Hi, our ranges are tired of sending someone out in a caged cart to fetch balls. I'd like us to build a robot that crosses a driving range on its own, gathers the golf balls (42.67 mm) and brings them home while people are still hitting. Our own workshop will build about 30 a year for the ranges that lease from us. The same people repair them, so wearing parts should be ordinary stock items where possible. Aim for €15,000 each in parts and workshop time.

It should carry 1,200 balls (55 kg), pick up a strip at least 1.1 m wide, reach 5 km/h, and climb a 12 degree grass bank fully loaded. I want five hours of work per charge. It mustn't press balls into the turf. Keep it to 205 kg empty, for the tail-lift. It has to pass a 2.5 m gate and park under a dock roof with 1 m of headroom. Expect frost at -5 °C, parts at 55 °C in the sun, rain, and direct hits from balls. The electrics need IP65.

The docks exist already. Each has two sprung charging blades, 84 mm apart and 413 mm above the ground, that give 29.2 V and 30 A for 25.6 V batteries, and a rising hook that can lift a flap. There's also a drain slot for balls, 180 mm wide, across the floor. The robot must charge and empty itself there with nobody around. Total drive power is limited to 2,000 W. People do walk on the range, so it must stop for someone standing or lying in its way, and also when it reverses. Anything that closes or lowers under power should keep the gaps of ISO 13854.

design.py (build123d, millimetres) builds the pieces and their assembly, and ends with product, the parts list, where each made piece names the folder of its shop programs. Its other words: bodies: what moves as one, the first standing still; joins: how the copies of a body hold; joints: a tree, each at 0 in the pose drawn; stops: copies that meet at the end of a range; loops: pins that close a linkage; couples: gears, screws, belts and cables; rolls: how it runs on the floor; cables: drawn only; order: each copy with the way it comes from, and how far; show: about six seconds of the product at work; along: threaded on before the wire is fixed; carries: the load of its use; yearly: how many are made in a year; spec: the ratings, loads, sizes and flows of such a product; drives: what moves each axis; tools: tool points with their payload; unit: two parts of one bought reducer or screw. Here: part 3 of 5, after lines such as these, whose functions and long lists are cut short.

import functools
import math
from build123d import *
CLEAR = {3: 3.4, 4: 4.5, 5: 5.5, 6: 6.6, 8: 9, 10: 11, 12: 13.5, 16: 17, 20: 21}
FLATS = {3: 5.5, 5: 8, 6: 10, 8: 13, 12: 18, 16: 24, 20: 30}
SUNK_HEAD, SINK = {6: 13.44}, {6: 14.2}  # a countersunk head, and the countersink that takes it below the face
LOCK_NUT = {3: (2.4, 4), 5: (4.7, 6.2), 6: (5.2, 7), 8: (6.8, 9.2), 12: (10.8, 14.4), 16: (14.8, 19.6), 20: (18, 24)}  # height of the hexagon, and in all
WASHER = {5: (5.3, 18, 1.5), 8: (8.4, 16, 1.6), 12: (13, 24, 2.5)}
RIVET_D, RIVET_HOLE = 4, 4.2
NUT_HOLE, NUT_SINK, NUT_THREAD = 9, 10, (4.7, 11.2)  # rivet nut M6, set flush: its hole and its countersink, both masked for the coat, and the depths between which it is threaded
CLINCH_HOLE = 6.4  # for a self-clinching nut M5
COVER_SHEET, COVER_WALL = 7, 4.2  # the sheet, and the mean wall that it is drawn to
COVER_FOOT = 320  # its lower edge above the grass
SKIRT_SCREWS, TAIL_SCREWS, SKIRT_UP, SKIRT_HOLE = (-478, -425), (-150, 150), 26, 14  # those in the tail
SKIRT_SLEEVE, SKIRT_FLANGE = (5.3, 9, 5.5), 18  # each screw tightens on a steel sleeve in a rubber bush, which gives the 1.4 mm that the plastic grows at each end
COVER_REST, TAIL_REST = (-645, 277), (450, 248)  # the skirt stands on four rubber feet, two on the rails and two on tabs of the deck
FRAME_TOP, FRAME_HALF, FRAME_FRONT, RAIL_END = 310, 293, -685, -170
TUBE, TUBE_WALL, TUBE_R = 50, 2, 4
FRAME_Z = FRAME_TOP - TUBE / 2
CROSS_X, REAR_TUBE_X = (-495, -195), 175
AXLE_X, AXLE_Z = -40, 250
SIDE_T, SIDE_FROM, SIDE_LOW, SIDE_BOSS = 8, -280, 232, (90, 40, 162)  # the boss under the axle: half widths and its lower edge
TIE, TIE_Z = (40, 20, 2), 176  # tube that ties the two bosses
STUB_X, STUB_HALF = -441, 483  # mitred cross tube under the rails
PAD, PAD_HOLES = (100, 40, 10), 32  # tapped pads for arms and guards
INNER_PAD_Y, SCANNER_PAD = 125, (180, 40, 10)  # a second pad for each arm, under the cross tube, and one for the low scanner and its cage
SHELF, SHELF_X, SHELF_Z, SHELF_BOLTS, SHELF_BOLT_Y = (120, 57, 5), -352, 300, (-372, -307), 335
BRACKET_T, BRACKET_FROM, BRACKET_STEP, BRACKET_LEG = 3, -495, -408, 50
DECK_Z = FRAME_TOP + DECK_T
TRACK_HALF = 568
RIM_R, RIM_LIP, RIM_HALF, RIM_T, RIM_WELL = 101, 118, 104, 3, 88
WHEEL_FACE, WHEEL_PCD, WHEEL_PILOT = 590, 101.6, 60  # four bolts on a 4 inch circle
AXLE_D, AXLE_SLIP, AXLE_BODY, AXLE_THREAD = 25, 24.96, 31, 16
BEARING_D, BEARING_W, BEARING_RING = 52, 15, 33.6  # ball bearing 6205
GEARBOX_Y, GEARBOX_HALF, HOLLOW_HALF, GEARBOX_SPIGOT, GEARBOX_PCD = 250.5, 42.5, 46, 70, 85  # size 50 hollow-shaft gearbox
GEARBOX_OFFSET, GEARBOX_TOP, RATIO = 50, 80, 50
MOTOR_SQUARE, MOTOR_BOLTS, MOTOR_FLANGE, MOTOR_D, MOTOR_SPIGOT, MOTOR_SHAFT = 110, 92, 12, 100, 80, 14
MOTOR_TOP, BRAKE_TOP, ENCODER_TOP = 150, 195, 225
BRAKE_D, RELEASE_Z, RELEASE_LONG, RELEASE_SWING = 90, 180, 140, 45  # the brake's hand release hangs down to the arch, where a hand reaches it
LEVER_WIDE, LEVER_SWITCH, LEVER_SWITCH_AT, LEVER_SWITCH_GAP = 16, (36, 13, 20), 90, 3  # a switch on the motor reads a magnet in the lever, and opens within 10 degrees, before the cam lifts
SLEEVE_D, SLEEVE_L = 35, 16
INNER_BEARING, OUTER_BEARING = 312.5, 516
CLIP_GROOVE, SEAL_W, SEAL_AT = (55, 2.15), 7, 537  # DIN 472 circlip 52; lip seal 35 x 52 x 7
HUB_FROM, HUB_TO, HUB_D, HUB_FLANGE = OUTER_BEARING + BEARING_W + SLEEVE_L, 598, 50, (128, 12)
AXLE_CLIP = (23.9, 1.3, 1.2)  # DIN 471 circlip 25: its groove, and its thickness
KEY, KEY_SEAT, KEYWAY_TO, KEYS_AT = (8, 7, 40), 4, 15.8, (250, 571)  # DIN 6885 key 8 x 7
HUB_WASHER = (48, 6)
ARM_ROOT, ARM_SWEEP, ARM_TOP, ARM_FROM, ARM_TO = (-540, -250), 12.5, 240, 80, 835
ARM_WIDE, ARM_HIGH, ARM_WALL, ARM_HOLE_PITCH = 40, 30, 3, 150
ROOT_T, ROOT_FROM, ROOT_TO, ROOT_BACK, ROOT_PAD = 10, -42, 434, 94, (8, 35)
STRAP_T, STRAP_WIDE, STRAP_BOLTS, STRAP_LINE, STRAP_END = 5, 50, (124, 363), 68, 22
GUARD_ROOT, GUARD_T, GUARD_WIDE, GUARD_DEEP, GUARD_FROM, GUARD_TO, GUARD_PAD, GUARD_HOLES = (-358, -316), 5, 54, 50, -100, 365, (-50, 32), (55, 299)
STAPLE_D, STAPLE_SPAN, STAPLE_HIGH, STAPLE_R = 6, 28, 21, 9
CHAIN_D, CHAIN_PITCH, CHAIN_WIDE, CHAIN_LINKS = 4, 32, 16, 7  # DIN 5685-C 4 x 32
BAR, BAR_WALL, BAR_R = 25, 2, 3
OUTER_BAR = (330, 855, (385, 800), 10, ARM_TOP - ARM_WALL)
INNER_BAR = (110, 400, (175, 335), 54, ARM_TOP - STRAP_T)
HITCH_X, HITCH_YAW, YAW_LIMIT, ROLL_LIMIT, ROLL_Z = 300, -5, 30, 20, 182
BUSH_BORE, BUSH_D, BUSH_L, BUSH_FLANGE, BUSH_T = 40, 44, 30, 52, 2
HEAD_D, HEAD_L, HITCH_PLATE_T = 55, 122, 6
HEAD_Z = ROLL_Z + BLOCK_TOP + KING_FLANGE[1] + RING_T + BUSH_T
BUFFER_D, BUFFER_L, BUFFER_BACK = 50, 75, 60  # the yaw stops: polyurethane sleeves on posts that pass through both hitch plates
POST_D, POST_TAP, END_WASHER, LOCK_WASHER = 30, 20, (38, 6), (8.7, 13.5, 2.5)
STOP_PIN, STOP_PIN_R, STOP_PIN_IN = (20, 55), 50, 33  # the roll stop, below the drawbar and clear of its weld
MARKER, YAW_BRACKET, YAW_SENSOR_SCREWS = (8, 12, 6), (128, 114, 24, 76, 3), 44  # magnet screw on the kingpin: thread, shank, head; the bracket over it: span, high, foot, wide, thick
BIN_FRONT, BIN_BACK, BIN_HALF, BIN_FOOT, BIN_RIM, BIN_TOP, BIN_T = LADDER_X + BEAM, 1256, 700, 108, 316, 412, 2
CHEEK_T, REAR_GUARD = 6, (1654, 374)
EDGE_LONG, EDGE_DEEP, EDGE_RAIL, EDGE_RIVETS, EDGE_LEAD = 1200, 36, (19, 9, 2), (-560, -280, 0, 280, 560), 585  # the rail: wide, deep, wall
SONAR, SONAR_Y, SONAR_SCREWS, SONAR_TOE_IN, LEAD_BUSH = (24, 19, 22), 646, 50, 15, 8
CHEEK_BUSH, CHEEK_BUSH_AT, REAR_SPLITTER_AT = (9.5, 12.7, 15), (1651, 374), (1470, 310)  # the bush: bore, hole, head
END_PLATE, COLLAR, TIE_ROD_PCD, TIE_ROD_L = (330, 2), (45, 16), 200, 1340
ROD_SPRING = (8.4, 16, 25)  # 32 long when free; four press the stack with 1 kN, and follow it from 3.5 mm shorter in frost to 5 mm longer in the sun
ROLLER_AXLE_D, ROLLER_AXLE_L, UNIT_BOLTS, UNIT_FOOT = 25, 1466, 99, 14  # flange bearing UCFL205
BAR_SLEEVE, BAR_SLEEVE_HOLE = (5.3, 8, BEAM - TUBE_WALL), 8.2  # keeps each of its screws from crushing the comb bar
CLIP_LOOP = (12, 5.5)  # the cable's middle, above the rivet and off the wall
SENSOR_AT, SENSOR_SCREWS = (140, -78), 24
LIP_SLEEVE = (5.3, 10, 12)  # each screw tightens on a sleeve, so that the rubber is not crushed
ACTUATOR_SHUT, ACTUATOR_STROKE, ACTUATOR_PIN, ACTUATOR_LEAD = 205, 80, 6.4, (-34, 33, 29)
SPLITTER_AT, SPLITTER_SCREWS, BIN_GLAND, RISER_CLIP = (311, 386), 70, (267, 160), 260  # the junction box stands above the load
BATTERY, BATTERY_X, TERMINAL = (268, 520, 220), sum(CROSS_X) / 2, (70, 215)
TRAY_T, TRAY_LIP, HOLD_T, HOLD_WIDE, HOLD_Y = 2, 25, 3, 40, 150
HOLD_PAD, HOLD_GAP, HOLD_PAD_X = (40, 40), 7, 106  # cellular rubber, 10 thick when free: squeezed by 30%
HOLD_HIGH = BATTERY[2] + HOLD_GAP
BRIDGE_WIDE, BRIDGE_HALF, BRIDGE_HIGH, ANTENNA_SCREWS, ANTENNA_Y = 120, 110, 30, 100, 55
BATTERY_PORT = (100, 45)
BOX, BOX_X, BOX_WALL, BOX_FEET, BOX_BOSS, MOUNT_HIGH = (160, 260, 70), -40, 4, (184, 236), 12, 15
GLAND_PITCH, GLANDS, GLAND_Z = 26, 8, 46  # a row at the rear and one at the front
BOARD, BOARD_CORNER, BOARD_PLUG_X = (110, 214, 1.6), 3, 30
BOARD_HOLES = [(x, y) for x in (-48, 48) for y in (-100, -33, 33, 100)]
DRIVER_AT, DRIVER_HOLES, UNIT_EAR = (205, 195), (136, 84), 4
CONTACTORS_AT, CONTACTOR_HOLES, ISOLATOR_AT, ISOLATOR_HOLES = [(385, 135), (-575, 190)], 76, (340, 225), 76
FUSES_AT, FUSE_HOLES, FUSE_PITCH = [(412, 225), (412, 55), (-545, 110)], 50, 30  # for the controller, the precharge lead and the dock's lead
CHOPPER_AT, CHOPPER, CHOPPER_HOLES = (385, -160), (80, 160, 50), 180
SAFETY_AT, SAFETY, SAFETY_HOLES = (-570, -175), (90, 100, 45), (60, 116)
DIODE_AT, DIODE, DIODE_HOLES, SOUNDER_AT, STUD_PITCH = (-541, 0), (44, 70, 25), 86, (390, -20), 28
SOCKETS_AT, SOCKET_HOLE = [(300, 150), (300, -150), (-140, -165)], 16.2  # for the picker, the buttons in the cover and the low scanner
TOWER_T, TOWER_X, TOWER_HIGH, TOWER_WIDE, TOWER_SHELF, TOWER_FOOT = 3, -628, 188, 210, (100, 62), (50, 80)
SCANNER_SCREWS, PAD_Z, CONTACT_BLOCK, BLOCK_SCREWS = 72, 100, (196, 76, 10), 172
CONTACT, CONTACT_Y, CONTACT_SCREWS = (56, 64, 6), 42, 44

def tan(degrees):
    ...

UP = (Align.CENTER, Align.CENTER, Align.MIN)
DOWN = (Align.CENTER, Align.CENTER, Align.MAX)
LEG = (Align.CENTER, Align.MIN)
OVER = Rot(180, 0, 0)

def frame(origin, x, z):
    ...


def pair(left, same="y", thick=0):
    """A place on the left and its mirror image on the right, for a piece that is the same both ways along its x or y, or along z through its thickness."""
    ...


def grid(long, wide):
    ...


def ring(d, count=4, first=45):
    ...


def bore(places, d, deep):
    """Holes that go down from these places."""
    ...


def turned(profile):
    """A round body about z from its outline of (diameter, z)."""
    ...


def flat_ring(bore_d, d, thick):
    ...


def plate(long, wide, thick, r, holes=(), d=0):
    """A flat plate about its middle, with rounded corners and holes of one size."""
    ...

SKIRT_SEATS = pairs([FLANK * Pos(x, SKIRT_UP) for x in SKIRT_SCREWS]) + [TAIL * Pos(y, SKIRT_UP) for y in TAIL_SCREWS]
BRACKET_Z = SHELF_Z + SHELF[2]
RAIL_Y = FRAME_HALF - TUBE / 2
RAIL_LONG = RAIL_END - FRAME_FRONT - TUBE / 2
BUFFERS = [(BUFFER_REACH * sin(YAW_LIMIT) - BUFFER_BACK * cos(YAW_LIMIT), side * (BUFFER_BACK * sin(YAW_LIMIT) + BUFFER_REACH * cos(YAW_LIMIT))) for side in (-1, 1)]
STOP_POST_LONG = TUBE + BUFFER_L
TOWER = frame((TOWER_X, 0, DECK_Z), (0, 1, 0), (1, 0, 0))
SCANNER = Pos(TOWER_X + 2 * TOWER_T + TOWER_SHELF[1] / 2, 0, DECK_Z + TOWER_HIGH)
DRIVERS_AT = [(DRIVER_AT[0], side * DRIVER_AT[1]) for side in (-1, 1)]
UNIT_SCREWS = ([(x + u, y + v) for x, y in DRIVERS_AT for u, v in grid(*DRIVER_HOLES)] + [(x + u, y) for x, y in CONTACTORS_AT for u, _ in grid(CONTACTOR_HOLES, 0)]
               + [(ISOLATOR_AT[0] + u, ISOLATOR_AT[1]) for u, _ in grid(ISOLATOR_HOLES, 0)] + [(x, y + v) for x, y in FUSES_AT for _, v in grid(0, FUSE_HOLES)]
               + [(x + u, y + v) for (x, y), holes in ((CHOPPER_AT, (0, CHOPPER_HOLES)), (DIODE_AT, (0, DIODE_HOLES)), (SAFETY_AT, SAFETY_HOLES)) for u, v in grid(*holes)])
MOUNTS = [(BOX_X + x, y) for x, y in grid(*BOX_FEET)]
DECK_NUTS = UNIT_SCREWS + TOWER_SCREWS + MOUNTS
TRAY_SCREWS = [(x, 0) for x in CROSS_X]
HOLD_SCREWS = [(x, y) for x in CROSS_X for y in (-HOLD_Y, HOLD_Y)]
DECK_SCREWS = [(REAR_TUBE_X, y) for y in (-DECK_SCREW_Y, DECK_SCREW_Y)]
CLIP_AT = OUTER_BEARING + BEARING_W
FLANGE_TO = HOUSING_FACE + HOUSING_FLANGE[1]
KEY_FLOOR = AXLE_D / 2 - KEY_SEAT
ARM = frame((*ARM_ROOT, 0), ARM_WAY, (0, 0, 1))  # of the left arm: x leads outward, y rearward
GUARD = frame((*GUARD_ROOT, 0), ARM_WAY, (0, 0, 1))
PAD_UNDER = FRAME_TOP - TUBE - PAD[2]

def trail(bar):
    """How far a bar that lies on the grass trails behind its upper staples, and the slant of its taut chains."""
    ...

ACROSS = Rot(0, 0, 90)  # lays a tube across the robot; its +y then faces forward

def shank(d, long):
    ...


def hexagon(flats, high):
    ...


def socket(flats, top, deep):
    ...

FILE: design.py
def make_sunk_screw(d, long):
    with BuildPart() as screw:
        add([shank(d, long), turned([(0, 0), (0, -SUNK_HEAD[d] / 2), (SUNK_HEAD[d], 0)])])
        socket(4, 0, 2.2)
    return screw.part


def make_set_screw(d, long):
    with BuildPart() as screw:
        add(shank(d, long))
        socket(d / 2, 0, 0.4 * long)
    return screw.part


@functools.cache
def make_lock_nut(d):
    body, high = LOCK_NUT[d]
    with BuildPart() as nut:
        add([hexagon(FLATS[d], body), turned([(0, body), (0.94 * FLATS[d], body), (0.8 * FLATS[d], high), (0, high)])])
        bore([(0, 0, high)], d, high)
    return nut.part


def make_thin_nut(d, flats, high):
    with BuildPart() as nut:
        add(hexagon(flats, high))
        bore([(0, 0, high)], d, high)
    return nut.part


def make_washer(d):
    return flat_ring(*WASHER[d])


def make_lock_washer():
    return flat_ring(*LOCK_WASHER)


def make_clinch_nut():
    return turned([(5, -0.9), (CLINCH_HOLE, -0.9), (CLINCH_HOLE, 0), (8.7, 0), (8.7, 2), (5, 2)])


@functools.cache
def make_blind_rivet(grip):
    return turned([(0, 1.7), (5, 1.4), (8.4, 0.6), (8.4, 0), (RIVET_D, 0), (RIVET_D, -grip), (5.8, -grip - 0.6), (5.8, -grip - 1.8), (4.2, -grip - 4), (0, -grip - 4)])


def make_rivet_nut(wall=TUBE_WALL, threaded=NUT_THREAD):
    """As set, with its neck folded behind the wall."""
    start, end = threaded
    body = NUT_HOLE - 0.04
    return turned([(7.2, 0), (NUT_SINK - 0.04, 0), (body, (NUT_HOLE - NUT_SINK) / 2), (body, -wall), (12, -wall), (12, -wall - 1.6), (body, -wall - 1.8), (body, -end), (6, -end), (6, -start), (7.2, -start)])


def make_stop_pin():
    d, long = STOP_PIN
    return turned([(0, 0), (d - 2.4, 0), (d, 1.2), (d, long - 1.2), (d - 2.4, long), (0, long)])


def make_tie_rod():
    return turned([(0, 0), (0, -TIE_ROD_L), (8, -TIE_ROD_L), (8, 0)])


def make_rod_spring():
    return flat_ring(*ROD_SPRING)


def make_key():
    with BuildPart() as key:
        with BuildSketch():
            SlotOverall(KEY[2], KEY[0])
        extrude(amount=KEY[1])
        chamfer(key.faces().sort_by(Axis.Z)[0].edges() + key.faces().sort_by(Axis.Z)[-1].edges(), 0.3)
    return key.part


def make_bearing_inner_ring():
    return flat_ring(AXLE_D, BEARING_RING, BEARING_W)


def make_bearing_outer_ring():
    lip = BEARING_D - 7
    return turned([(BEARING_RING + 0.1, 0.3), (lip, 0.3), (lip, 0), (BEARING_D, 0), (BEARING_D, BEARING_W), (lip, BEARING_W), (lip, BEARING_W - 0.3), (BEARING_RING + 0.1, BEARING_W - 0.3)])


def make_circlip():
    with BuildPart() as clip:
        with BuildSketch():
            Circle(CLIP_GROOVE[0] / 2)
            with Locations((1, 0)):
                Circle(CLIP_GROOVE[0] / 2 - 3.8, mode=Mode.SUBTRACT)
            Rectangle(CLIP_GROOVE[0], 14, align=(Align.MIN, Align.CENTER), mode=Mode.SUBTRACT)
        extrude(amount=2)
    return clip.part


def make_axle_circlip():
    inner = AXLE_CLIP[0] / 2
    with BuildPart() as clip:
        with BuildSketch():
            with Locations((-0.6, 0)):
                Circle(inner + 2.4)
            with Locations((inner + 1, -4.1), (inner + 1, 4.1)):
                Circle(2.6)
                Circle(1, mode=Mode.SUBTRACT)
            Circle(inner, mode=Mode.SUBTRACT)
            Rectangle(AXLE_D, 4.2, align=(Align.MIN, Align.CENTER), mode=Mode.SUBTRACT)
        extrude(amount=AXLE_CLIP[2])
    return clip.part


def make_shaft_seal():
    """Its open side faces the bearing, at z = 0."""
    d, out = SLEEVE_D, BEARING_D
    return turned([(out - 1.2, 0), (out, 0.7), (out, SEAL_W), (d + 3, SEAL_W), (d, SEAL_W - 0.5), (d + 3, 5), (d, 2), (d + 4, 0.4), (d + 5, 5), (out - 5, 5), (out - 5, 0)])


def make_hitch_bush():
    end = BUSH_T - BUSH_L
    return turned([(BUSH_BORE, BUSH_T), (BUSH_BORE, end), (BUSH_D - 1, end), (BUSH_D, end + 1.2), (BUSH_D, 0), (BUSH_FLANGE, 0), (BUSH_FLANGE, BUSH_T)])


def make_yaw_buffer():
    return flat_ring(POST_D, BUFFER_D, BUFFER_L)


def make_cover_rest(stands_on):
    high = COVER_FOOT - stands_on
    return turned([(0, 0), (0, -high), (16.8, -high), (20, 0)])


def make_cover_sleeve():
    return flat_ring(*SKIRT_SLEEVE)


def make_bar_sleeve():
    return flat_ring(*BAR_SLEEVE)


def make_lip_sleeve():
    return flat_ring(*LIP_SLEEVE)


def make_cheek_bush(bore_d):
    _, hole, head = CHEEK_BUSH
    return turned([(bore_d, -CHEEK_T), (hole - 1, -CHEEK_T), (hole, 1 - CHEEK_T), (hole, 0), (head, 0), (head - 1, 1.6), (bore_d, 1.6)])


def make_cover_bush():
    """As fitted: its flange is 1.5 thick when free."""
    _, inside, long = SKIRT_SLEEVE
    return turned([(inside, 0), (SKIRT_HOLE, 0), (SKIRT_HOLE, COVER_WALL), (SKIRT_FLANGE, COVER_WALL), (SKIRT_FLANGE, long), (inside, long)])


def make_battery_pad():
    """As fitted."""
    return plate(*HOLD_PAD, HOLD_GAP, 2)


def make_box_mount():
    return turned([(0, -8), (5, -8), (5, 0), (20, 0), (20, MOUNT_HIGH), (5, MOUNT_HIGH), (5, MOUNT_HIGH + 12), (0, MOUNT_HIGH + 12)])


def make_chain():
    """Hangs down -z from the inside of its first link, which lies in the yz plane."""
    r = (CHAIN_WIDE - CHAIN_D) / 2
    side = (CHAIN_PITCH + CHAIN_D) / 2 - r
    with BuildPart() as link:
        with BuildLine(Plane.XZ):
            Line((-r, 0), (-r, side))
            ThreePointArc((-r, side), (0, side + r), (r, side))
            Line((r, side), (r, -side))
            ThreePointArc((r, -side), (0, -side - r), (-r, -side))
            Line((-r, -side), (-r, 0))
        with BuildSketch():
            with Locations((-r, 0)):
                Circle(CHAIN_D / 2)
        sweep()
    return Part([Location((0, 0, -CHAIN_PITCH / 2 - k * (CHAIN_PITCH - 0.02)), (0, 0, 90 * (1 - k % 2))) * link.part.solid() for k in range(CHAIN_LINKS)])


def make_hinge_leaf(hinge, hole, side):
    """Backs on z = 0, the pin along y; side -1 is the fixed leaf with the pin, +1 the moving one."""
    long, wide, thick, knuckle, out, along = hinge
    pin, third = Pos(0, 0, knuckle / 2) * Rot(90, 0, 0), long / 3
    with BuildPart() as leaf:
        with Locations((side * (wide + knuckle + 0.4) / 4, 0)):
            Box((wide - knuckle - 0.4) / 2, long, thick, align=UP)
        for y in (-third, third) if side < 0 else (0,):
            with Locations((side * (knuckle / 4 + 0.2), y)):
                Box(knuckle / 2 + 0.4, third - 0.15 * (side > 0), thick, align=UP)
            with Locations(Pos(0, y) * pin):
                Cylinder(knuckle / 2, third - 0.15 * (side > 0))
        with Locations(pin):
            Cylinder(knuckle / 4 + 0.03 * (side > 0), long, mode=Mode.ADD if side < 0 else Mode.SUBTRACT)
        bore([(side * out, y, thick) for y in (-along, along)], hole, thick)
    return leaf.part


def make_roller_bearing_housing():
    with BuildPart() as housing:
        with BuildSketch():
            Circle(34)
            with Locations(*grid(UNIT_BOLTS, 0)):
                Circle(15.5)
            make_hull()
        extrude(amount=UNIT_FOOT)
        with Locations((0, 0, UNIT_FOOT)):
            Cone(32, 31, 13, align=UP)
        add(turned([(0, 0), (52, 0), (52, 7.5), (33.8, 7.5), (33.8, 11.95), (42.1, 11.95), (42.1, 20.05), (33.8, 20.05), (33.8, 24.5), (52, 24.5), (52, 27), (0, 27)]), mode=Mode.SUBTRACT)
        bore([(x, y, UNIT_FOOT) for x, y in grid(UNIT_BOLTS, 0)], 16, UNIT_FOOT)
    return housing.part


GRUB_SEATS = [Rot(0, 0, turn) * Pos(ROLLER_AXLE_D / 2 + 5, 0, 31) * Rot(0, 90, 0) for turn in (-150, -30)]


def make_roller_bearing_ring():
    with BuildPart() as inner:
        add(turned([(ROLLER_AXLE_D, 1.7), (33.7, 1.7), (33.7, 12), (42, 12), (42, 20), (33.7, 20), (33.7, 35.8), (ROLLER_AXLE_D, 35.8)]))
        bore(GRUB_SEATS, 6, 6)
    return inner.part


# ======== Bought units ========
GEARBOX_FACES = [Rot(side * 90, 0, 0) * Pos(x, y, GEARBOX_HALF) for side in (-1, 1) for x, y in ring(GEARBOX_PCD)]
GEARBOX_MOTOR_HOLES = [Pos(GEARBOX_OFFSET + x, y, GEARBOX_TOP) for x, y in grid(MOTOR_BOLTS, MOTOR_BOLTS)]


def make_gearbox_case():
    """Drawn about the axle, with the motor's flange on top."""
    with BuildPart() as case:
        with Locations((12, 0)):
            Box(144, 2 * GEARBOX_HALF, 120)
        fillet(case.edges().filter_by(Axis.Y), 16)
        Cylinder(GEARBOX_SPIGOT / 2 - 0.02, 2 * GEARBOX_HALF + 6, rotation=(90, 0, 0))
        with Locations((GEARBOX_OFFSET, 0, GEARBOX_TOP)):
            Cylinder(33, 40, align=DOWN)
            Box(MOTOR_SQUARE, MOTOR_SQUARE, 10, align=DOWN)
        Cylinder(40, 40, rotation=(90, 0, 0), mode=Mode.SUBTRACT)
        Cylinder(20.05, 2 * HOLLOW_HALF, rotation=(90, 0, 0), mode=Mode.SUBTRACT)
        add(Pos(GEARBOX_OFFSET, 0) * turned([(0, -50), (15.1, -50), (15.1, -30), (26, -30), (26, 27.8), (31, 27.8), (31, 40.2), (25.1, 40.2), (25.1, GEARBOX_TOP - 4), (MOTOR_SPIGOT, GEARBOX_TOP - 4),
                                             (MOTOR_SPIGOT, GEARBOX_TOP), (0, GEARBOX_TOP)]), mode=Mode.SUBTRACT)
        bore(GEARBOX_FACES, 8, 18)
        bore(GEARBOX_MOTOR_HOLES, 8, 10)
    return case.part


def make_gearbox_wheel():
    with BuildPart() as wheel:
        Cylinder(20, 2 * HOLLOW_HALF)
        Cylinder(38, 39)
        Cylinder(AXLE_D / 2, 2 * HOLLOW_HALF, mode=Mode.SUBTRACT)
        Box(KEYWAY_TO, KEY[0], 2 * HOLLOW_HALF, align=(Align.MIN, Align.CENTER, Align.CENTER), mode=Mode.SUBTRACT)
    return wheel.part


def make_gearbox_pinion():
    top = GEARBOX_TOP - 6
    with BuildPart() as pinion:
        add(turned([(0, -49.8), (15, -49.8), (15, -29.8), (23, -29.8), (23, 28), (30, 28), (30, 40), (25, 40), (25, top), (MOTOR_SHAFT, top), (MOTOR_SHAFT, 44), (0, 44)]))
        with Locations((0, 0, top)):
            Box(9.3, 5, 30, align=(Align.MIN, Align.CENTER, Align.MAX), mode=Mode.SUBTRACT)
    return pinion.part


MOTOR_SOCKETS = {"power": (MOTOR_D / 2 + 16, 120), "brake": (BRAKE_D / 2 + 12, 175), "encoder": (30 + 14, 210)}  # reach toward +x, and height


def motor_socket(name, d):
    reach, z = MOTOR_SOCKETS[name]
    with Locations(Pos(reach, 0, z) * Rot(0, 90, 0)):
        Cylinder(d / 2, 18, align=DOWN)


def make_motor_stator():
    with BuildPart() as stator:
        add(plate(MOTOR_SQUARE, MOTOR_SQUARE, MOTOR_FLANGE, 8, grid(MOTOR_BOLTS, MOTOR_BOLTS), CLEAR[8]))
        Cylinder(MOTOR_D / 2, MOTOR_TOP, align=UP)
        Cylinder(MOTOR_SPIGOT / 2 - 0.02, 3, align=DOWN)
        motor_socket("power", 24)
        add(turned([(0, -3), (17.1, -3), (17.1, 20), (52, 20), (52, 134), (17.1, 134), (17.1, MOTOR_TOP), (0, MOTOR_TOP)]), mode=Mode.SUBTRACT)
    return stator.part


def make_motor_rotor():
    """Shaft with its key, the magnets, the brake's disc and the encoder's disc."""
    with BuildPart() as rotor:
        add(turned([(0, -33), (MOTOR_SHAFT, -33), (MOTOR_SHAFT, -3), (17, -3), (17, 20.2), (50.5, 20.2), (50.5, 133.8), (17, 133.8), (17, 155), (70, 155), (70, 162),
                    (12, 162), (12, 206), (40, 206), (40, 208), (0, 208)]))
        with Locations((0, 0, -9)):
            Box(9, 5, 22, align=(Align.MIN, Align.CENTER, Align.MAX))
    return rotor.part


RELEASE_SEATS = [frame((0, side * BRAKE_D / 2, RELEASE_Z), (0, 0, -1), (0, side, 0)) for side in (-1, 1)]  # the lever is fitted on the outer side
LEVER_SWITCHES = pair(Pos(0, 0, RELEASE_Z - LEVER_SWITCH_AT), "z")


def release_cam(play=0):
    """The release lever's spindle, and the cam that lifts the brake's armature and latches past centre."""
    with BuildPart(mode=Mode.PRIVATE) as cam:
        with Locations((0, 0, -14)):
            Cylinder(5 + play, 26, align=UP)
            Cylinder(9 + play, 8 + 2 * play)
    return cam.part


def make_motor_brake():
    with BuildPart() as brake:
        add(turned([(18, MOTOR_TOP), (BRAKE_D, MOTOR_TOP), (BRAKE_D, BRAKE_TOP), (14, BRAKE_TOP), (14, 162.2), (74, 162.2), (74, 154.8), (18, 154.8)]))
        motor_socket("brake", 14)
        with Locations(*RELEASE_SEATS):
            add(release_cam(0.1), mode=Mode.SUBTRACT)
    return brake.part


def make_brake_lever():
    with BuildPart() as lever:
        add(release_cam())
        with BuildSketch(Plane.XY.offset(12)):
            with Locations((RELEASE_LONG / 2, 0)):
                SlotCenterToCenter(RELEASE_LONG, LEVER_WIDE)
        extrude(amount=4)
        with Locations((RELEASE_LONG, 0, 16)):
            Cylinder(LEVER_WIDE / 2, 18, align=UP)
        with Locations((LEVER_SWITCH_AT, 0, 14)):  # the coded magnet
            Box(LEVER_SWITCH[0], LEVER_WIDE, 12)
    return lever.part


def make_lever_switch():
    """Drawn about the motor's axis, on whose housing it sits beside the hanging lever."""
    high, wide, deep = LEVER_SWITCH
    with BuildPart() as switch:
        with Locations((LEVER_WIDE / 2 + LEVER_SWITCH_GAP, -BRAKE_D / 2 - deep)):
            Box(wide, 2 * deep, high, align=(Align.MIN, Align.MIN, Align.CENTER))
        Cylinder(MOTOR_D / 2, high, mode=Mode.SUBTRACT)
    return switch.part


def make_motor_encoder():
    with BuildPart() as encoder:
        add(turned([(14, BRAKE_TOP), (60, BRAKE_TOP), (60, ENCODER_TOP - 3), (54, ENCODER_TOP), (0, ENCODER_TOP), (0, 212), (44, 212), (44, 202), (14, 202)]))
        motor_socket("encoder", 15)
    return encoder.part


def make_battery():
    with BuildPart() as battery:
        Box(*BATTERY, align=UP)
        fillet(battery.edges(), 6)
        with Locations(*[(TERMINAL[0], side * TERMINAL[1], BATTERY[2]) for side in (-1, 1)]):
            Cylinder(12, 8, align=UP)
        with Locations((*BATTERY_PORT, BATTERY[2])):
            Cylinder(7, 12, align=UP)
        bore([(TERMINAL[0], side * TERMINAL[1], BATTERY[2] + 8) for side in (-1, 1)], 8, 14)
    return battery.part


def make_main_fuse():
    with BuildPart() as fuse:
        with Locations((-FUSE_PITCH / 2, 0)):
            Box(FUSE_PITCH + 22, 22, 4, align=UP)
        with Locations((0, 0), (-FUSE_PITCH, 0)):
            Box(22, 22, 24, align=UP)
            Cylinder(4, 40, align=UP)
        add(shank(8, 10))
    return fuse.part


def make_control_fuse():
    with BuildPart() as holder:
        add(plate(16, FUSE_HOLES + 14, UNIT_EAR, 6, grid(0, FUSE_HOLES), CLEAR[5]))
        add(plate(16, 34, 36, 4))
    return holder.part


DRIVER_HIGH = 45
DRIVER_PORTS = {name: (x, y) for name, x, y in (("power", -45, 0), ("encoder", -45, -30), ("plus", 45, 30), ("bus", 45, 0), ("minus", 45, -30))}


def make_motor_driver():
    with BuildPart() as driver:
        add(plate(DRIVER_HOLES[0] + 14, DRIVER_HOLES[1] + 16, UNIT_EAR, 5, grid(*DRIVER_HOLES), CLEAR[5]))
        Box(118, DRIVER_HOLES[1] + 16, DRIVER_HIGH, align=UP)
        with Locations((0, 0, DRIVER_HIGH)):
            with GridLocations(9, 0, 6, 1):
                Box(5, 2 * DRIVER_HOLES[1], 14, align=DOWN, mode=Mode.SUBTRACT)  # fins
            with Locations(*DRIVER_PORTS.values()):
                Cylinder(9, 10, align=UP)
    return driver.part


CHOPPER_PORTS = [(0, y) for y in (18, -18)]  # plus, minus

def make_brake_chopper():
    with BuildPart() as chopper:
        add(plate(40, CHOPPER_HOLES + 16, UNIT_EAR, 6, grid(0, CHOPPER_HOLES), CLEAR[5]))
        Box(*CHOPPER, align=UP)
        with Locations(*[(x, 0, CHOPPER[2]) for x in (-30, -18, 18, 30)]):
            Box(6, CHOPPER[1], 16, align=DOWN, mode=Mode.SUBTRACT)  # fins
        with Locations(*[(x, y, CHOPPER[2]) for x, y in CHOPPER_PORTS]):
            Cylinder(7, 10, align=UP)
    return chopper.part


def make_contactor():
    with BuildPart() as contactor:
        add(plate(CONTACTOR_HOLES + 16, 30, UNIT_EAR, 10, grid(CONTACTOR_HOLES, 0), CLEAR[5]))
        Cylinder(27, 58, align=UP)
        with Locations(*grid(0, STUD_PITCH)):
            Cylinder(4, 72, align=UP)
    return contactor.part


def make_charge_diode():
    with BuildPart() as diode:
        add(plate(30, DIODE_HOLES + 16, UNIT_EAR, 6, grid(0, DIODE_HOLES), CLEAR[5]))
        add(plate(*DIODE, 4))
        with Locations(*grid(0, STUD_PITCH)):
            Cylinder(3, DIODE[2] + 14, align=UP)
    return diode.part


SAFETY_PORTS = [(0, y) for y in (-30, 0, 30)]  # stop chain, sensors, supply


def make_safety_controller():
    with BuildPart() as controller:
        add(plate(SAFETY[0], SAFETY_HOLES[1] + 14, UNIT_EAR, 5, grid(*SAFETY_HOLES), CLEAR[5]))
        add(plate(*SAFETY, 5))
        with Locations(*[(x, y, SAFETY[2]) for x, y in SAFETY_PORTS]):
            Cylinder(7, 12, align=UP)
    return controller.part


def isolator_spindle(play=0):
    """The knob's spindle, and the contact rotor that keeps it in the body."""
    with BuildPart(mode=Mode.PRIVATE) as spindle:
        Cylinder(6 + play, 20, align=UP)
        with Locations((0, 0, 20)):
            Cylinder(14 + play, 8 + 2 * play)
    return spindle.part


def make_isolator_body():
    with BuildPart() as body:
        add(plate(ISOLATOR_HOLES + 16, 30, UNIT_EAR, 10, grid(ISOLATOR_HOLES, 0), CLEAR[5]))
        Box(54, 54, 40, align=UP)
        with Locations(*grid(STUD_PITCH, STUD_PITCH)):
            Cylinder(4, 54, align=UP)
        add(isolator_spindle(0.1), mode=Mode.SUBTRACT)
    return body.part


def make_isolator_knob():
    with BuildPart() as knob:
        Cylinder(18, 14, align=DOWN)
        Box(34, 9, 32, align=DOWN)
        add(isolator_spindle())
    return knob.part


BOX_LID = 12
BOX_COLUMNS = grid(BOX[0] - 20, BOX[1] - 20)
GLANDS_AT = [(k - (GLANDS - 1) / 2) * GLAND_PITCH for k in range(GLANDS)]
GLAND_SEATS = [frame((end * BOX[0] / 2, GLANDS_AT[k], GLAND_Z), (0, 0, 1), (end, 0, 0)) for end in (1, -1) for k in range(GLANDS)]


def make_control_box():
    with BuildPart() as box:
        add(plate(*BOX, 8))
        with Locations((0, 0, BOX_WALL)):
            add(plate(BOX[0] - 2 * BOX_WALL, BOX[1] - 2 * BOX_WALL, BOX[2], 4), mode=Mode.SUBTRACT)
        with Locations(*BOX_COLUMNS):
            Cylinder(8, BOX[2], align=UP)
        with Locations(*BOARD_HOLES):
            Cylinder(3.5, BOX_BOSS, align=UP)
        with Locations(*grid(0, BOX_FEET[1])):
            add(plate(BOX_FEET[0] + 20, 24, UNIT_EAR, 8, grid(BOX_FEET[0], 0), CLEAR[5]))
        bore([(x, y, BOX[2]) for x, y in BOX_COLUMNS], 5, 14)
        bore([(x, y, BOX_BOSS) for x, y in BOARD_HOLES], 3, 9)
        bore(GLAND_SEATS, 12, BOX_WALL)
    return box.part


def make_box_lid():
    return plate(*BOX[:2], BOX_LID, 8, BOX_COLUMNS, CLEAR[5])


def make_gland():
    with BuildPart() as gland:
        add([hexagon(15, 3.5), turned([(0, -8), (12, -8), (12, 5.5), (16.7, 5.5), (16.7, 17), (12, 22), (0, 22)])])
        bore([(0, 0, 22)], 6.5, 30)
    return gland.part


def make_bin_gland():
    with BuildPart() as gland:
        add([hexagon(19, 3.5), turned([(0, -8), (16, -8), (16, 5.5), (21.2, 5.5), (21.2, 19), (15.2, 25), (0, 25)])])
        bore([(0, 0, 25)], 8, 33)
    return gland.part


def make_scanner():
    with BuildPart() as scanner:
        add(plate(50, SCANNER_SCREWS + 14, UNIT_EAR, 6, grid(0, SCANNER_SCREWS), CLEAR[5]))
        Box(50, 50, 35, align=UP)
        add(turned([(0, 35), (48, 35), (42, 62), (42, 70), (0, 70)]))
    return scanner.part


def make_antenna():
    with BuildPart() as antenna:
        add(plate(ANTENNA_SCREWS + 16, 40, UNIT_EAR, 10, grid(ANTENNA_SCREWS, 0), CLEAR[5]))
        Cylinder(40, 34, align=UP)
        fillet(antenna.edges().group_by(Axis.Z)[-1], 18)
    return antenna.part


def make_radio():
    with BuildPart() as radio:
        add(plate(ANTENNA_SCREWS + 16, 40, UNIT_EAR, 10, grid(ANTENNA_SCREWS, 0), CLEAR[5]))
        add(plate(84, 84, 40, 8))
        fillet(radio.edges().group_by(Axis.Z)[-1], 5)
    return radio.part


def make_yaw_sensor():
    with BuildPart() as sensor:
        add(plate(YAW_SENSOR_SCREWS + 14, 16, UNIT_EAR, 7, grid(YAW_SENSOR_SCREWS, 0), CLEAR[5]))
        Cylinder(15, 7, align=UP)
    return sensor.part


def make_yaw_magnet():
    with BuildPart() as marker:
        add([shank(*MARKER[:2]), hexagon(FLATS[MARKER[0]], MARKER[2])])
    return marker.part


def make_lamp():
    with BuildPart() as lamp:
        with BuildSketch():
            SlotOverall(30, 13)
        extrude(amount=7)
        fillet(lamp.edges().group_by(Axis.Z)[-1], 4)
        add(shank(8, 12))
    return lamp.part


def make_stop_button_collar():
    return turned([(0, -13), (22, -13), (22, 0), (29.5, 0), (29.5, 11), (18.3, 11), (18.3, 4), (0, 4)])


def make_stop_button_head():
    with BuildPart() as head:
        add(turned([(0, 9), (18.2, 9), (18.2, 20), (40, 20), (40, 39), (0, 39)]))
        fillet(head.edges().group_by(Axis.Z)[-1], 9)
    return head.part


def make_stop_button_contacts():
    with BuildPart() as contacts:
        with Locations((0, 0, -13)):
            Box(29.5, 38, 34, align=DOWN)
    return contacts.part


def make_start_button():
    """A piezo key: nothing in it moves."""
    return turned([(0, -18), (22, -18), (22, 0), (28, 0), (26, 2.5), (18, 2.5), (14, 1.5), (0, 1.5)])


def make_sounder():
    with BuildPart() as sounder:
        add(turned([(0, -30), (22, -30), (22, 0), (42, 0), (42, 14), (38, 16), (0, 16)]))
        bore([(0, 0, 16)], 12, 8)
    return sounder.part


def lead_bush():
    """The moulded neck through which a sensor's lead enters the rear guard."""
    Cylinder(LEAD_BUSH / 2 - 0.25, BAR_WALL, align=DOWN)


def make_sonar():
    """Its face is turned toward +x."""
    wide, high, deep = SONAR
    face = Pos(0, 0, deep - wide / 2 * tan(SONAR_TOE_IN)) * Rot(0, SONAR_TOE_IN, 0)
    with BuildPart() as sonar:
        add(plate(*SONAR, 4))
        split(bisect_by=Plane(face), keep=Keep.BOTTOM)
        bore([face], high - 4, 0.5)
        add(plate(SONAR_SCREWS + 16, high, UNIT_EAR, 6, grid(SONAR_SCREWS, 0), CLEAR[6]))
        lead_bush()
    return sonar.part


def make_edge_rail():
    wide, deep, wall = EDGE_RAIL
    with BuildPart() as rail:
        with BuildSketch(Plane.YZ):
            Rectangle(wide, deep, align=LEG)
            with Locations((0, wall)):
                Rectangle(wide - 2 * wall, deep - 2 * wall, align=LEG, mode=Mode.SUBTRACT)
                Rectangle(wide - 3 * wall, deep, align=LEG, mode=Mode.SUBTRACT)
        extrude(amount=EDGE_LONG / 2, both=True)
        bore([(y, 0, wall) for y in EDGE_RIVETS], RIVET_HOLE, wall)
        with Locations((EDGE_LEAD, 0)):
            lead_bush()
    return rail.part


def make_safety_edge():
    """A hollow rubber profile with the switching strip in its nose; its foot snaps into the rail."""
    wide, deep, wall = EDGE_RAIL
    with BuildPart() as edge:
        with BuildSketch(Plane.YZ):
            with Locations((0, deep)):
                Ellipse(wide / 2, EDGE_DEEP - deep)
                Ellipse(wide / 2 - wall, EDGE_DEEP - deep - 2 * wall, mode=Mode.SUBTRACT)
                Rectangle(2 * wide, EDGE_DEEP, align=LEG, mode=Mode.INTERSECT)
                Rectangle(wide - wall, wall, align=LEG)
                Rectangle(wide - 3 * wall, 2 * wall)
            with Locations((0, deep - 2 * wall)):
                Trapezoid(wide - 2 * wall - 0.4, wall, 60, rotation=180, align=(Align.CENTER, Align.MAX))
        extrude(amount=EDGE_LONG / 2, both=True)
    return edge.part


def make_panel_socket():
    return turned([(0, -15), (16, -15), (16, 0), (20, 0), (20, 4), (12, 4), (12, -5), (0, -5)])


def make_cable_plug():
    return turned([(0, -4), (12, -4), (12, 4), (15, 4), (15, 30), (10, 42), (0, 42)])


SPLITTER_PORTS, REAR_SPLITTER_PORTS = (-44, -22, 0, 22, 44), (-33, -11, 11, 33)


def make_splitter(ports):
    with BuildPart() as splitter:
        Box(2 * ports[-1] + 30, 36, 22, align=UP)
        with Locations(*[Pos(x, -18, 11) * Rot(90, 0, 0) for x in ports]):
            Cylinder(7, 12, align=UP)
        bore([Pos(x, y) * OVER for x, y in grid(SPLITTER_SCREWS, 0)], 4, 12)
    return splitter.part


def make_level_sensor():
    with BuildPart() as sensor:
        Box(40, 16, 26, align=DOWN)
        fillet(sensor.edges().filter_by(Axis.Z), 3)
        bore(grid(SENSOR_SCREWS, 0), 4, 12)
    return sensor.part


def make_cable_clip(d):
    with BuildPart() as clip:
        with Locations((0, 3)):
            Box(10, 18, BIN_T, align=UP)
        with Locations(Pos(0, *CLIP_LOOP) * Rot(0, 90, 0)):
            Cylinder(d / 2 + 1.7, 10)
            Cylinder(d / 2, 10, mode=Mode.SUBTRACT)
        bore([(0, 0, BIN_T)], RIVET_HOLE, BIN_T)
    return clip.part


def make_cable_clamp():
    with BuildPart() as clamp:
        Box(25, 25, 2, align=UP)
        with Locations(Pos(0, 0, CLIP_LOOP[1]) * Rot(90, 0, 0)):
            Cylinder(4.5, 12)
            Cylinder(2.75, 12, mode=Mode.SUBTRACT)
    return clamp.part


def make_actuator_housing():
    """Drawn about its rear pin; the rod points along z, the motor lies at -x."""
    low, high, top = 14, 44, ACTUATOR_SHUT - 17
    with BuildPart() as housing:
        with BuildSketch(Plane.XY.offset(low)):
            with Locations((-19, 0)):
                SlotCenterToCenter(38, 44)
        extrude(amount=high - low)
        Box(20, 20, low, align=UP)
        Cylinder(10, 20, rotation=(90, 0, 0))
        Cylinder(ACTUATOR_PIN / 2, 20, rotation=(90, 0, 0), mode=Mode.SUBTRACT)
        with Locations((-38, 0, high)):
            Cylinder(17, 58, align=UP)
        with Locations(Pos(*ACTUATOR_LEAD) * Rot(-90, 0, 0)):  # the lead leaves sideways, through a gland
            Cylinder(6, 13, align=DOWN)
        add(turned([(0, high), (33, high), (33, top - 14), (36, top - 14), (36, top), (20.3, top), (20.3, high + 0.5), (0, high + 0.5)]))
    return housing.part


def make_actuator_rod():
    with BuildPart() as rod:
        add(turned([(0, 44.5), (20, 44.5), (20, ACTUATOR_SHUT + 8), (16, ACTUATOR_SHUT + 10), (0, ACTUATOR_SHUT + 10)]))
        with Locations((0, 0, ACTUATOR_SHUT)):
            Cylinder(ACTUATOR_PIN / 2, 20, rotation=(90, 0, 0), mode=Mode.SUBTRACT)
    return rod.part


# ======== Where every copy goes, in the order of assembly ========
# Every screw that has no lock nut or lock washer goes in with medium thread locker, but the cover's, which have a nylon patch, since locker cracks ASA.
# Hitch pins and keyed seats are greased, which also keeps their bare steel from rusting.
PLACES, BODIES, JOINS, ORDER = {}, {"tractor": []}, [], []
ABOVE, BELOW, FRONT, REAR = Vector(0, 0, 1), Vector(0, 0, -1), Vector(-1, 0, 0), Vector(1, 0, 0)
SIDES = (("left", -1), ("right", 1))


def xyz(point):
    return [round(v, 5) for v in Vector(point)]


def axis_of(where, way=(0, 0, 1)):
    return (where * Pos(*way)).position - where.position


def place(body, name, *places):
    """Sets copies of a piece on a body, and gives their names."""
    known = PLACES.setdefault(name, [])
    names = [f"{name}-{len(known) + k + 1}" for k in range(len(places))]
    known += places
    BODIES.setdefault(body, []).extend(names)
    return names


def step(steps, names, way, travel=60, then=None):
    """then: a second straight move, further out."""
    steps.append({"put": names, "path": [xyz(Vector(way) * travel), xyz(then)]} if then else {"put": names, "from": xyz(way), "travel": travel})


def fit(steps, body, name, *places, way=None, travel=60, then=None):
    """Places copies and puts them in, each from way or from its own +z; those that come the same way share a step."""
    names, ways = place(body, name, *places), {}
    for copy, where in zip(names, places):
        ways.setdefault(tuple(xyz(axis_of(where) if way is None else way)), []).append(copy)
    for direction, batch in ways.items():
        step(steps, batch, direction, travel, then)
    return names


def group(steps, name):
    """Opens a subassembly that is built aside."""
    steps.append({"group": name, "steps": []})
    return steps[-1]["steps"]


def join(how, these, those):
    """Joins copy to copy, or all of one list to the single copy of the other."""
    JOINS.extend([these[k % len(these)], those[k % len(those)], how] for k in range(max(len(these), len(those))))


def on(face, points, z=0, turn=Rot()):
    return [face * Pos(x, y, z) * turn for x, y in points]


# ---- Chassis, MAG welded
T = "tractor"
CHASSIS = Pos(0, 0, FRAME_Z)
SIDE_PLATE = frame((AXLE_X, -FRAME_HALF, AXLE_Z), (1, 0, 0), (0, -1, 0))
ARM_PAD, GUARD_SEAT = ARM * Pos(*ROOT_PAD, PAD_UNDER), GUARD * Pos(*GUARD_PAD, PAD_UNDER)
bumper = fit(ORDER, T, "Bumper", CHASSIS * Pos(FRAME_FRONT + TUBE / 2, 0) * ACROSS)
rails = fit(ORDER, T, "Rail", *pair(CHASSIS * Pos(RAIL_END - RAIL_LONG / 2, -RAIL_Y), "z"), way=REAR)
join("weld", rails, bumper)
cross_tubes = fit(ORDER, T, "Cross tube", *on(CHASSIS, [(x, 0) for x in CROSS_X], turn=ACROSS))
for tube in cross_tubes:
    join("weld", [tube], rails)
stub_tube = fit(ORDER, T, "Stub tube", Pos(STUB_X, 0, FRAME_Z - TUBE) * ACROSS, way=BELOW)
join("weld", stub_tube, rails)
side_plates = fit(ORDER, T, "Side plate", *pair(SIDE_PLATE, "z", SIDE_T), way=ABOVE, travel=170)
join("weld", side_plates, rails)
rear_tube = fit(ORDER, T, "Rear tube", CHASSIS * Pos(REAR_TUBE_X, 0) * ACROSS)
join("weld", rear_tube, side_plates)
join("weld", fit(ORDER, T, "Axle tie", Pos(AXLE_X, 0, TIE_Z) * ACROSS, way=BELOW), side_plates)
for seat in (ARM_PAD, GUARD_SEAT):
    join("weld", fit(ORDER, T, "Arm pad", *pair(seat), way=BELOW), rails)
INNER_PAD = Pos(CROSS_X[0], -INNER_PAD_Y, PAD_UNDER) * ACROSS
join("weld", fit(ORDER, T, "Arm pad", *pair(INNER_PAD), way=BELOW), cross_tubes[:1])
LOW_SCANNER = Pos(STUB_X, 0, FRAME_TOP - 2 * TUBE - SCANNER_PAD[2]) * OVER
join("weld", fit(ORDER, T, "Scanner pad", LOW_SCANNER * OVER * ACROSS, way=BELOW), stub_tube)
join("weld", fit(ORDER, T, "Shelf", *pair(Pos(SHELF_X, -FRAME_HALF - SHELF[1] / 2, SHELF_Z), "z", SHELF[2]), way=ABOVE), rails)
hitch_plates = fit(ORDER, T, "Hitch plate", Pos(HITCH_X, 0, FRAME_TOP - TUBE), Pos(HITCH_X, 0, FRAME_TOP - HITCH_PLATE_T), way=REAR)
join("weld", hitch_plates, rear_tube)
HEAD = Pos(HITCH_X, 0, HEAD_Z)
head_tube = fit(ORDER, T, "Head tube", HEAD, travel=80)
join("weld", head_tube, hitch_plates)
BUFFER_SEATS = [(HITCH_X + x, y) for x, y in BUFFERS]
for post in fit(ORDER, T, "Stop post", *on(Pos(), BUFFER_SEATS, FRAME_TOP - STOP_POST_LONG / 2), travel=STOP_POST_LONG + 10):
    join("weld", [post], hitch_plates)
join("press", fit(ORDER, T, "Hitch bush", HEAD * OVER, HEAD * Pos(0, 0, HEAD_L)), head_tube)
for name, below in (("Yaw buffer", -BUFFER_L), ("End washer", 0), ("Lock washer", END_WASHER[1]), ("Bolt M8x25", END_WASHER[1] + LOCK_WASHER[2])):
    fit(ORDER, T, name, *on(Pos(), BUFFER_SEATS, FRAME_TOP - STOP_POST_LONG - below, OVER), travel=BUFFER_L + 10)
for x, tube in zip((*CROSS_X, REAR_TUBE_X), cross_tubes + rear_tube):
    join("crimp", fit(ORDER, T, "Rivet nut", *on(Pos(), [at for at in TRAY_SCREWS + HOLD_SCREWS + DECK_SCREWS if at[0] == x], FRAME_TOP), travel=20), [tube])
join("glue", fit(ORDER, T, "Cover rest", *on(Pos(), [(COVER_REST[0], s * COVER_REST[1]) for _, s in SIDES], FRAME_TOP, OVER), way=ABOVE, travel=20), rails)

# ---- Deck
DECK = Pos(0, 0, DECK_Z)
INSIDE_LEG = Pos(0, 0, -COVER_WALL - BRACKET_T) * OVER
steps = group(ORDER, "deck")
deck = fit(steps, T, "Deck", Pos(0, 0, FRAME_TOP))
join("press", fit(steps, T, "Clinch nut M5", *on(Pos(), DECK_NUTS, FRAME_TOP, OVER), *[seat * INSIDE_LEG for seat in SKIRT_SEATS[4:]], travel=10), deck)
step(ORDER, ["@deck"], ABOVE, 80)
fit(ORDER, T, "Button screw M6x16", *on(DECK, DECK_SCREWS))
join("glue", fit(ORDER, T, "Tail rest", *on(DECK, [(TAIL_REST[0], s * TAIL_REST[1]) for _, s in SIDES], turn=OVER), way=ABOVE, travel=20), deck)
for k, (side, s) in enumerate(SIDES):
    steps = group(ORDER, f"{side} bracket")
    bracket = fit(steps, T, f"{side.capitalize()} cover bracket", Pos(0, 0, BRACKET_Z))
    join("press", fit(steps, T, "Clinch nut M5", *[seat * INSIDE_LEG for seat in SKIRT_SEATS[2 * k:2 * k + 2]], travel=10), bracket)
    step(ORDER, [f"@{side} bracket"], ABOVE)
    bolts = [(x, s * SHELF_BOLT_Y) for x in SHELF_BOLTS]
    fit(ORDER, T, "Bolt M8x20", *on(Pos(), bolts, BRACKET_Z + BRACKET_T))
    fit(ORDER, T, "Lock nut M8", *on(Pos(), bolts, SHELF_Z, OVER), travel=20)

# ---- Wheel drives
MOTORS = {}
for side, s in SIDES:
    wheel, rotor, out = f"{side} wheel", f"{side} rotor", Vector(0, s, 0)
    line = lambda z, x=0: frame((AXLE_X + x, s * z, AXLE_Z), (1, 0, 0), out)
    gearbox = Pos(AXLE_X, s * GEARBOX_Y, AXLE_Z)
    motor = MOTORS[side] = gearbox * Pos(GEARBOX_OFFSET, 0, GEARBOX_TOP)
    hollow_shaft, pinion = place(wheel, "Gearbox wheel", line(GEARBOX_Y)), place(rotor, "Gearbox pinion", gearbox * Pos(GEARBOX_OFFSET, 0))
    step(ORDER, place(T, "Gearbox case", gearbox) + hollow_shaft + pinion, -out, 4, ABOVE * 150)

    steps = group(ORDER, f"{side} axle")
    axle = fit(steps, wheel, "Stub axle", line(0))
    rings = place(wheel, "Bearing inner ring", line(OUTER_BEARING), line(INNER_BEARING)), place(T, "Bearing outer ring", line(OUTER_BEARING), line(INNER_BEARING))
    step(steps, [rings[0][0], rings[1][0]], out, 120)
    housing = fit(steps, T, "Axle housing", line(0), way=-out, travel=350)
    fit(steps, T, "Circlip", line(CLIP_AT), travel=110)
    step(steps, [rings[0][1], rings[1][1]], -out, 130)
    join("press", rings[0], axle)
    fit(steps, wheel, "Seal sleeve", line(CLIP_AT), travel=110)
    fit(steps, wheel, "Axle circlip", line(INNER_BEARING) * OVER, travel=120)
    join("press", fit(steps, T, "Shaft seal", line(SEAL_AT), travel=100), housing)
    fit(steps, wheel, "Key", *[line(z, KEY_FLOOR) * Rot(0, 90, 0) for z in KEYS_AT], travel=20)
    step(ORDER, [f"@{side} axle"], out, 120)
    fit(ORDER, T, "Bolt M8x35", *on(line(FLANGE_TO), ring(GEARBOX_PCD)))
    fit(ORDER, wheel, "Wheel hub", line(0), travel=100)
    fit(ORDER, wheel, "Hub washer", line(HUB_TO))
    fit(ORDER, wheel, "Lock nut M16", line(HUB_TO + HUB_WASHER[1]))
    step(ORDER, place(wheel, "Rim", line(TRACK_HALF)) + place(wheel, "Tyre", line(TRACK_HALF)), out, 220)
    fit(ORDER, wheel, "Bolt M12x16", *on(line(WHEEL_FACE + RIM_T), ring(WHEEL_PCD)), travel=140)
    lever = place(f"{side} brake lever", "Brake lever", motor * RELEASE_SEATS[s > 0])
    switch = place(T, "Lever switch", motor * LEVER_SWITCHES[s > 0])
    step(ORDER, [place(body, name, motor)[0] for body, name in ((T, "Motor stator"), (rotor, "Motor rotor"), (T, "Motor brake"), (T, "Motor encoder"))] + lever + switch, ABOVE)
    fit(ORDER, T, "Cap screw M8x20", *on(motor, grid(MOTOR_BOLTS, MOTOR_BOLTS), MOTOR_FLANGE))

# ---- Sweepers
BARS = {}
for k, (side, s) in enumerate(SIDES):
    mirrored = lambda left, *how: pair(left, *how)[k]
    fit(ORDER, T, f"{side.capitalize()} tyre guard", mirrored(GUARD * Pos(0, 0, PAD_UNDER - GUARD_T)), way=BELOW)
    steps = group(ORDER, f"{side} arm")
    arm = fit(steps, T, "Arm", mirrored(ARM * Pos((ARM_FROM + ARM_TO) / 2, ARM_WIDE, ARM_TOP) * OVER, "x"))
    strap = fit(steps, T, "Arm strap", mirrored(ARM * Pos(sum(STRAP_BOLTS) / 2, ARM_WIDE + STRAP_WIDE / 2, ARM_TOP - STRAP_T), "x"))
    join("weld", strap, arm)
    eyes = {}
    for name, (_, _, staples, v, z), carrier in (("Outer", OUTER_BAR, arm), ("Inner", INNER_BAR, strap)):
        eyes[name] = fit(steps, T, "Staple", *[mirrored(ARM * Pos(u, v, z) * OVER) for u in staples])
        join("weld", eyes[name], carrier)
    fit(ORDER, T, "Root plate", mirrored(ARM * Pos(0, 0, ARM_TOP), "z", ROOT_T), way=BELOW)
    for seat, thick, bolt in ((ARM_PAD, ROOT_T, "Bolt M8x20"), (INNER_PAD, ROOT_T, "Bolt M8x20"), (GUARD_SEAT, GUARD_T, "Bolt M8x16")):
        heads = on(mirrored(seat), grid(2 * PAD_HOLES, 0), -thick, OVER)
        fit(ORDER, T, "Washer M8", *heads)
        fit(ORDER, T, bolt, *[head * Pos(0, 0, WASHER[8][2]) for head in heads])
    step(ORDER, [f"@{side} arm"], BELOW)
    fit(ORDER, T, "Bolt M8x30", *[mirrored(ARM * Pos(u, STRAP_LINE, PAD_UNDER)) for u in STRAP_BOLTS], travel=32)
    fit(ORDER, T, "Lock nut M8", *[mirrored(ARM * Pos(u, STRAP_LINE, ARM_TOP - STRAP_T) * OVER) for u in STRAP_BOLTS])
    for name, bar in (("Outer", OUTER_BAR), ("Inner", INNER_BAR)):
        (start, end, staples, v, z), (behind, slant), body = bar, trail(bar), f"{side} {name.lower()} bar"
        BARS[body] = mirrored(ARM * Pos(staples[0], v, z - STAPLE_HIGH))
        steps = group(ORDER, body)
        tube = fit(steps, body, f"{name} bar", mirrored(ARM * Pos((start + end) / 2, v + behind, BAR / 2)))
        lower = fit(steps, body, "Staple", *[mirrored(ARM * Pos(u, v + behind, BAR)) for u in staples])
        join("weld", lower, tube)
        step(ORDER, ["@" + body], BELOW)
        chains = place(body, "Chain", *[mirrored(ARM * Pos(u, v, z - STAPLE_HIGH) * Rot(slant, 0, 0) * Pos(0, 0, STAPLE_D / 2 + 0.02)) for u in staples])
        ORDER.append({"put": chains, "in_place": "opened"})
        join("linked", chains, lower)

# ---- Electrics
fit(ORDER, T, "Battery tray", DECK * Pos(BATTERY_X, 0))
fit(ORDER, T, "Button screw M6x16", *on(DECK, TRAY_SCREWS, TRAY_T))
CELLS = DECK * Pos(BATTERY_X, 0, TRAY_T)
POLES = [CELLS * Pos(TERMINAL[0], s * TERMINAL[1], BATTERY[2] + 8) for _, s in SIDES]  # minus, plus
BRIDGE = CELLS * Pos(0, 0, HOLD_HIGH + HOLD_T + BRIDGE_HIGH) * ACROSS
fit(ORDER, T, "Battery", CELLS)
steps = group(ORDER, "battery clamp")
straps = fit(steps, T, "Battery strap", *on(CELLS, grid(0, 2 * HOLD_Y), HOLD_HIGH))
bridge = fit(steps, T, "Antenna bridge", BRIDGE)
join("weld", bridge, straps)
join("press", fit(steps, T, "Clinch nut M5", *on(BRIDGE, grid(2 * ANTENNA_Y, ANTENNA_SCREWS), turn=OVER), travel=10), bridge)
join("glue", fit(steps, T, "Battery pad", *on(CELLS, grid(2 * HOLD_PAD_X, 2 * HOLD_Y), HOLD_HIGH, OVER), travel=20), straps)
step(ORDER, ["@battery clamp"], ABOVE, 250)
fit(ORDER, T, "Button screw M6x20", *on(DECK, HOLD_SCREWS, TRAY_T + HOLD_T))
ANTENNA, RADIO = on(BRIDGE, grid(2 * ANTENNA_Y, 0), HOLD_T, ACROSS.inverse())
fit(ORDER, T, "Antenna", ANTENNA)
fit(ORDER, T, "Radio", RADIO)
fit(ORDER, T, "Button screw M5x10", *on(BRIDGE, grid(2 * ANTENNA_Y, ANTENNA_SCREWS), HOLD_T + UNIT_EAR))
DRIVERS = on(DECK, DRIVERS_AT)
CONTACTORS = on(DECK, CONTACTORS_AT)
ISOLATOR, SHUNT, SAFETY_UNIT, CHARGE_DIODE, *FUSES = on(DECK, (ISOLATOR_AT, CHOPPER_AT, SAFETY_AT, DIODE_AT, *FUSES_AT))
fit(ORDER, T, "Motor driver", *DRIVERS)
fit(ORDER, T, "Contactor", *CONTACTORS)
fit(ORDER, T, "Control fuse", FUSES[0])
fit(ORDER, T, "Sense fuse", *FUSES[1:])
fit(ORDER, T, "Brake chopper", SHUNT)
fit(ORDER, T, "Safety controller", SAFETY_UNIT)
fit(ORDER, T, "Charge diode", CHARGE_DIODE)
step(ORDER, place(T, "Isolator", ISOLATOR) + place("isolator knob", "Isolator knob", ISOLATOR), ABOVE)
fit(ORDER, T, "Button screw M5x10", *on(DECK, UNIT_SCREWS, UNIT_EAR))
SOCKET, COVER_SOCKET, SCANNER_SOCKET = on(Pos(), SOCKETS_AT, FRAME_TOP, OVER)
fit(ORDER, T, "Picker socket", SOCKET, travel=30)
fit(ORDER, T, "Cover socket", COVER_SOCKET, travel=30)
fit(ORDER, T, "Scanner socket", SCANNER_SOCKET, travel=30)
fit(ORDER, T, "Panel nut", *on(DECK, SOCKETS_AT))
SOUNDER = Pos(*SOUNDER_AT, FRAME_TOP) * OVER
fit(ORDER, T, "Sounder", SOUNDER, travel=40)
fit(ORDER, T, "Sounder nut", DECK * Pos(*SOUNDER_AT))

CONTROL = DECK * Pos(BOX_X, 0, MOUNT_HIGH)
fit(ORDER, T, "Box mount", *on(DECK, MOUNTS))
steps = group(ORDER, "control box")
fit(steps, T, "Control box", CONTROL)
fit(steps, T, "Gland", *[CONTROL * seat for seat in GLAND_SEATS])
fit(steps, T, "Controller board", CONTROL * Pos(0, 0, BOX_BOSS), travel=80)
fit(steps, T, "Button screw M3x8", *on(CONTROL, BOARD_HOLES, BOX_BOSS + BOARD[2]), travel=80)
fit(steps, T, "Box lid", CONTROL * Pos(0, 0, BOX[2]))
fit(steps, T, "Button screw M5x20", *on(CONTROL, BOX_COLUMNS, BOX[2] + BOX_LID))
step(ORDER, ["@control box"], ABOVE)
fit(ORDER, T, "Lock nut M5", *on(CONTROL, grid(*BOX_FEET), UNIT_EAR))

PAD_FACE = TOWER * Pos(0, PAD_Z) * Rot(0, 180, 0)  # z leads forward from the tower's face
STUDS = grid(2 * CONTACT_Y, CONTACT_SCREWS)
steps = group(ORDER, "nose tower")
tower = fit(steps, T, "Nose tower", TOWER)
join("press", fit(steps, T, "Clinch nut M5", *on(PAD_FACE, grid(BLOCK_SCREWS, 0), -TOWER_T, OVER), *on(SCANNER, grid(0, SCANNER_SCREWS), -TOWER_T, OVER), travel=10), tower)
fit(steps, T, "Contact block", PAD_FACE)
fit(steps, T, "Button screw M5x16", *on(PAD_FACE, grid(BLOCK_SCREWS, 0), CONTACT_BLOCK[2]))
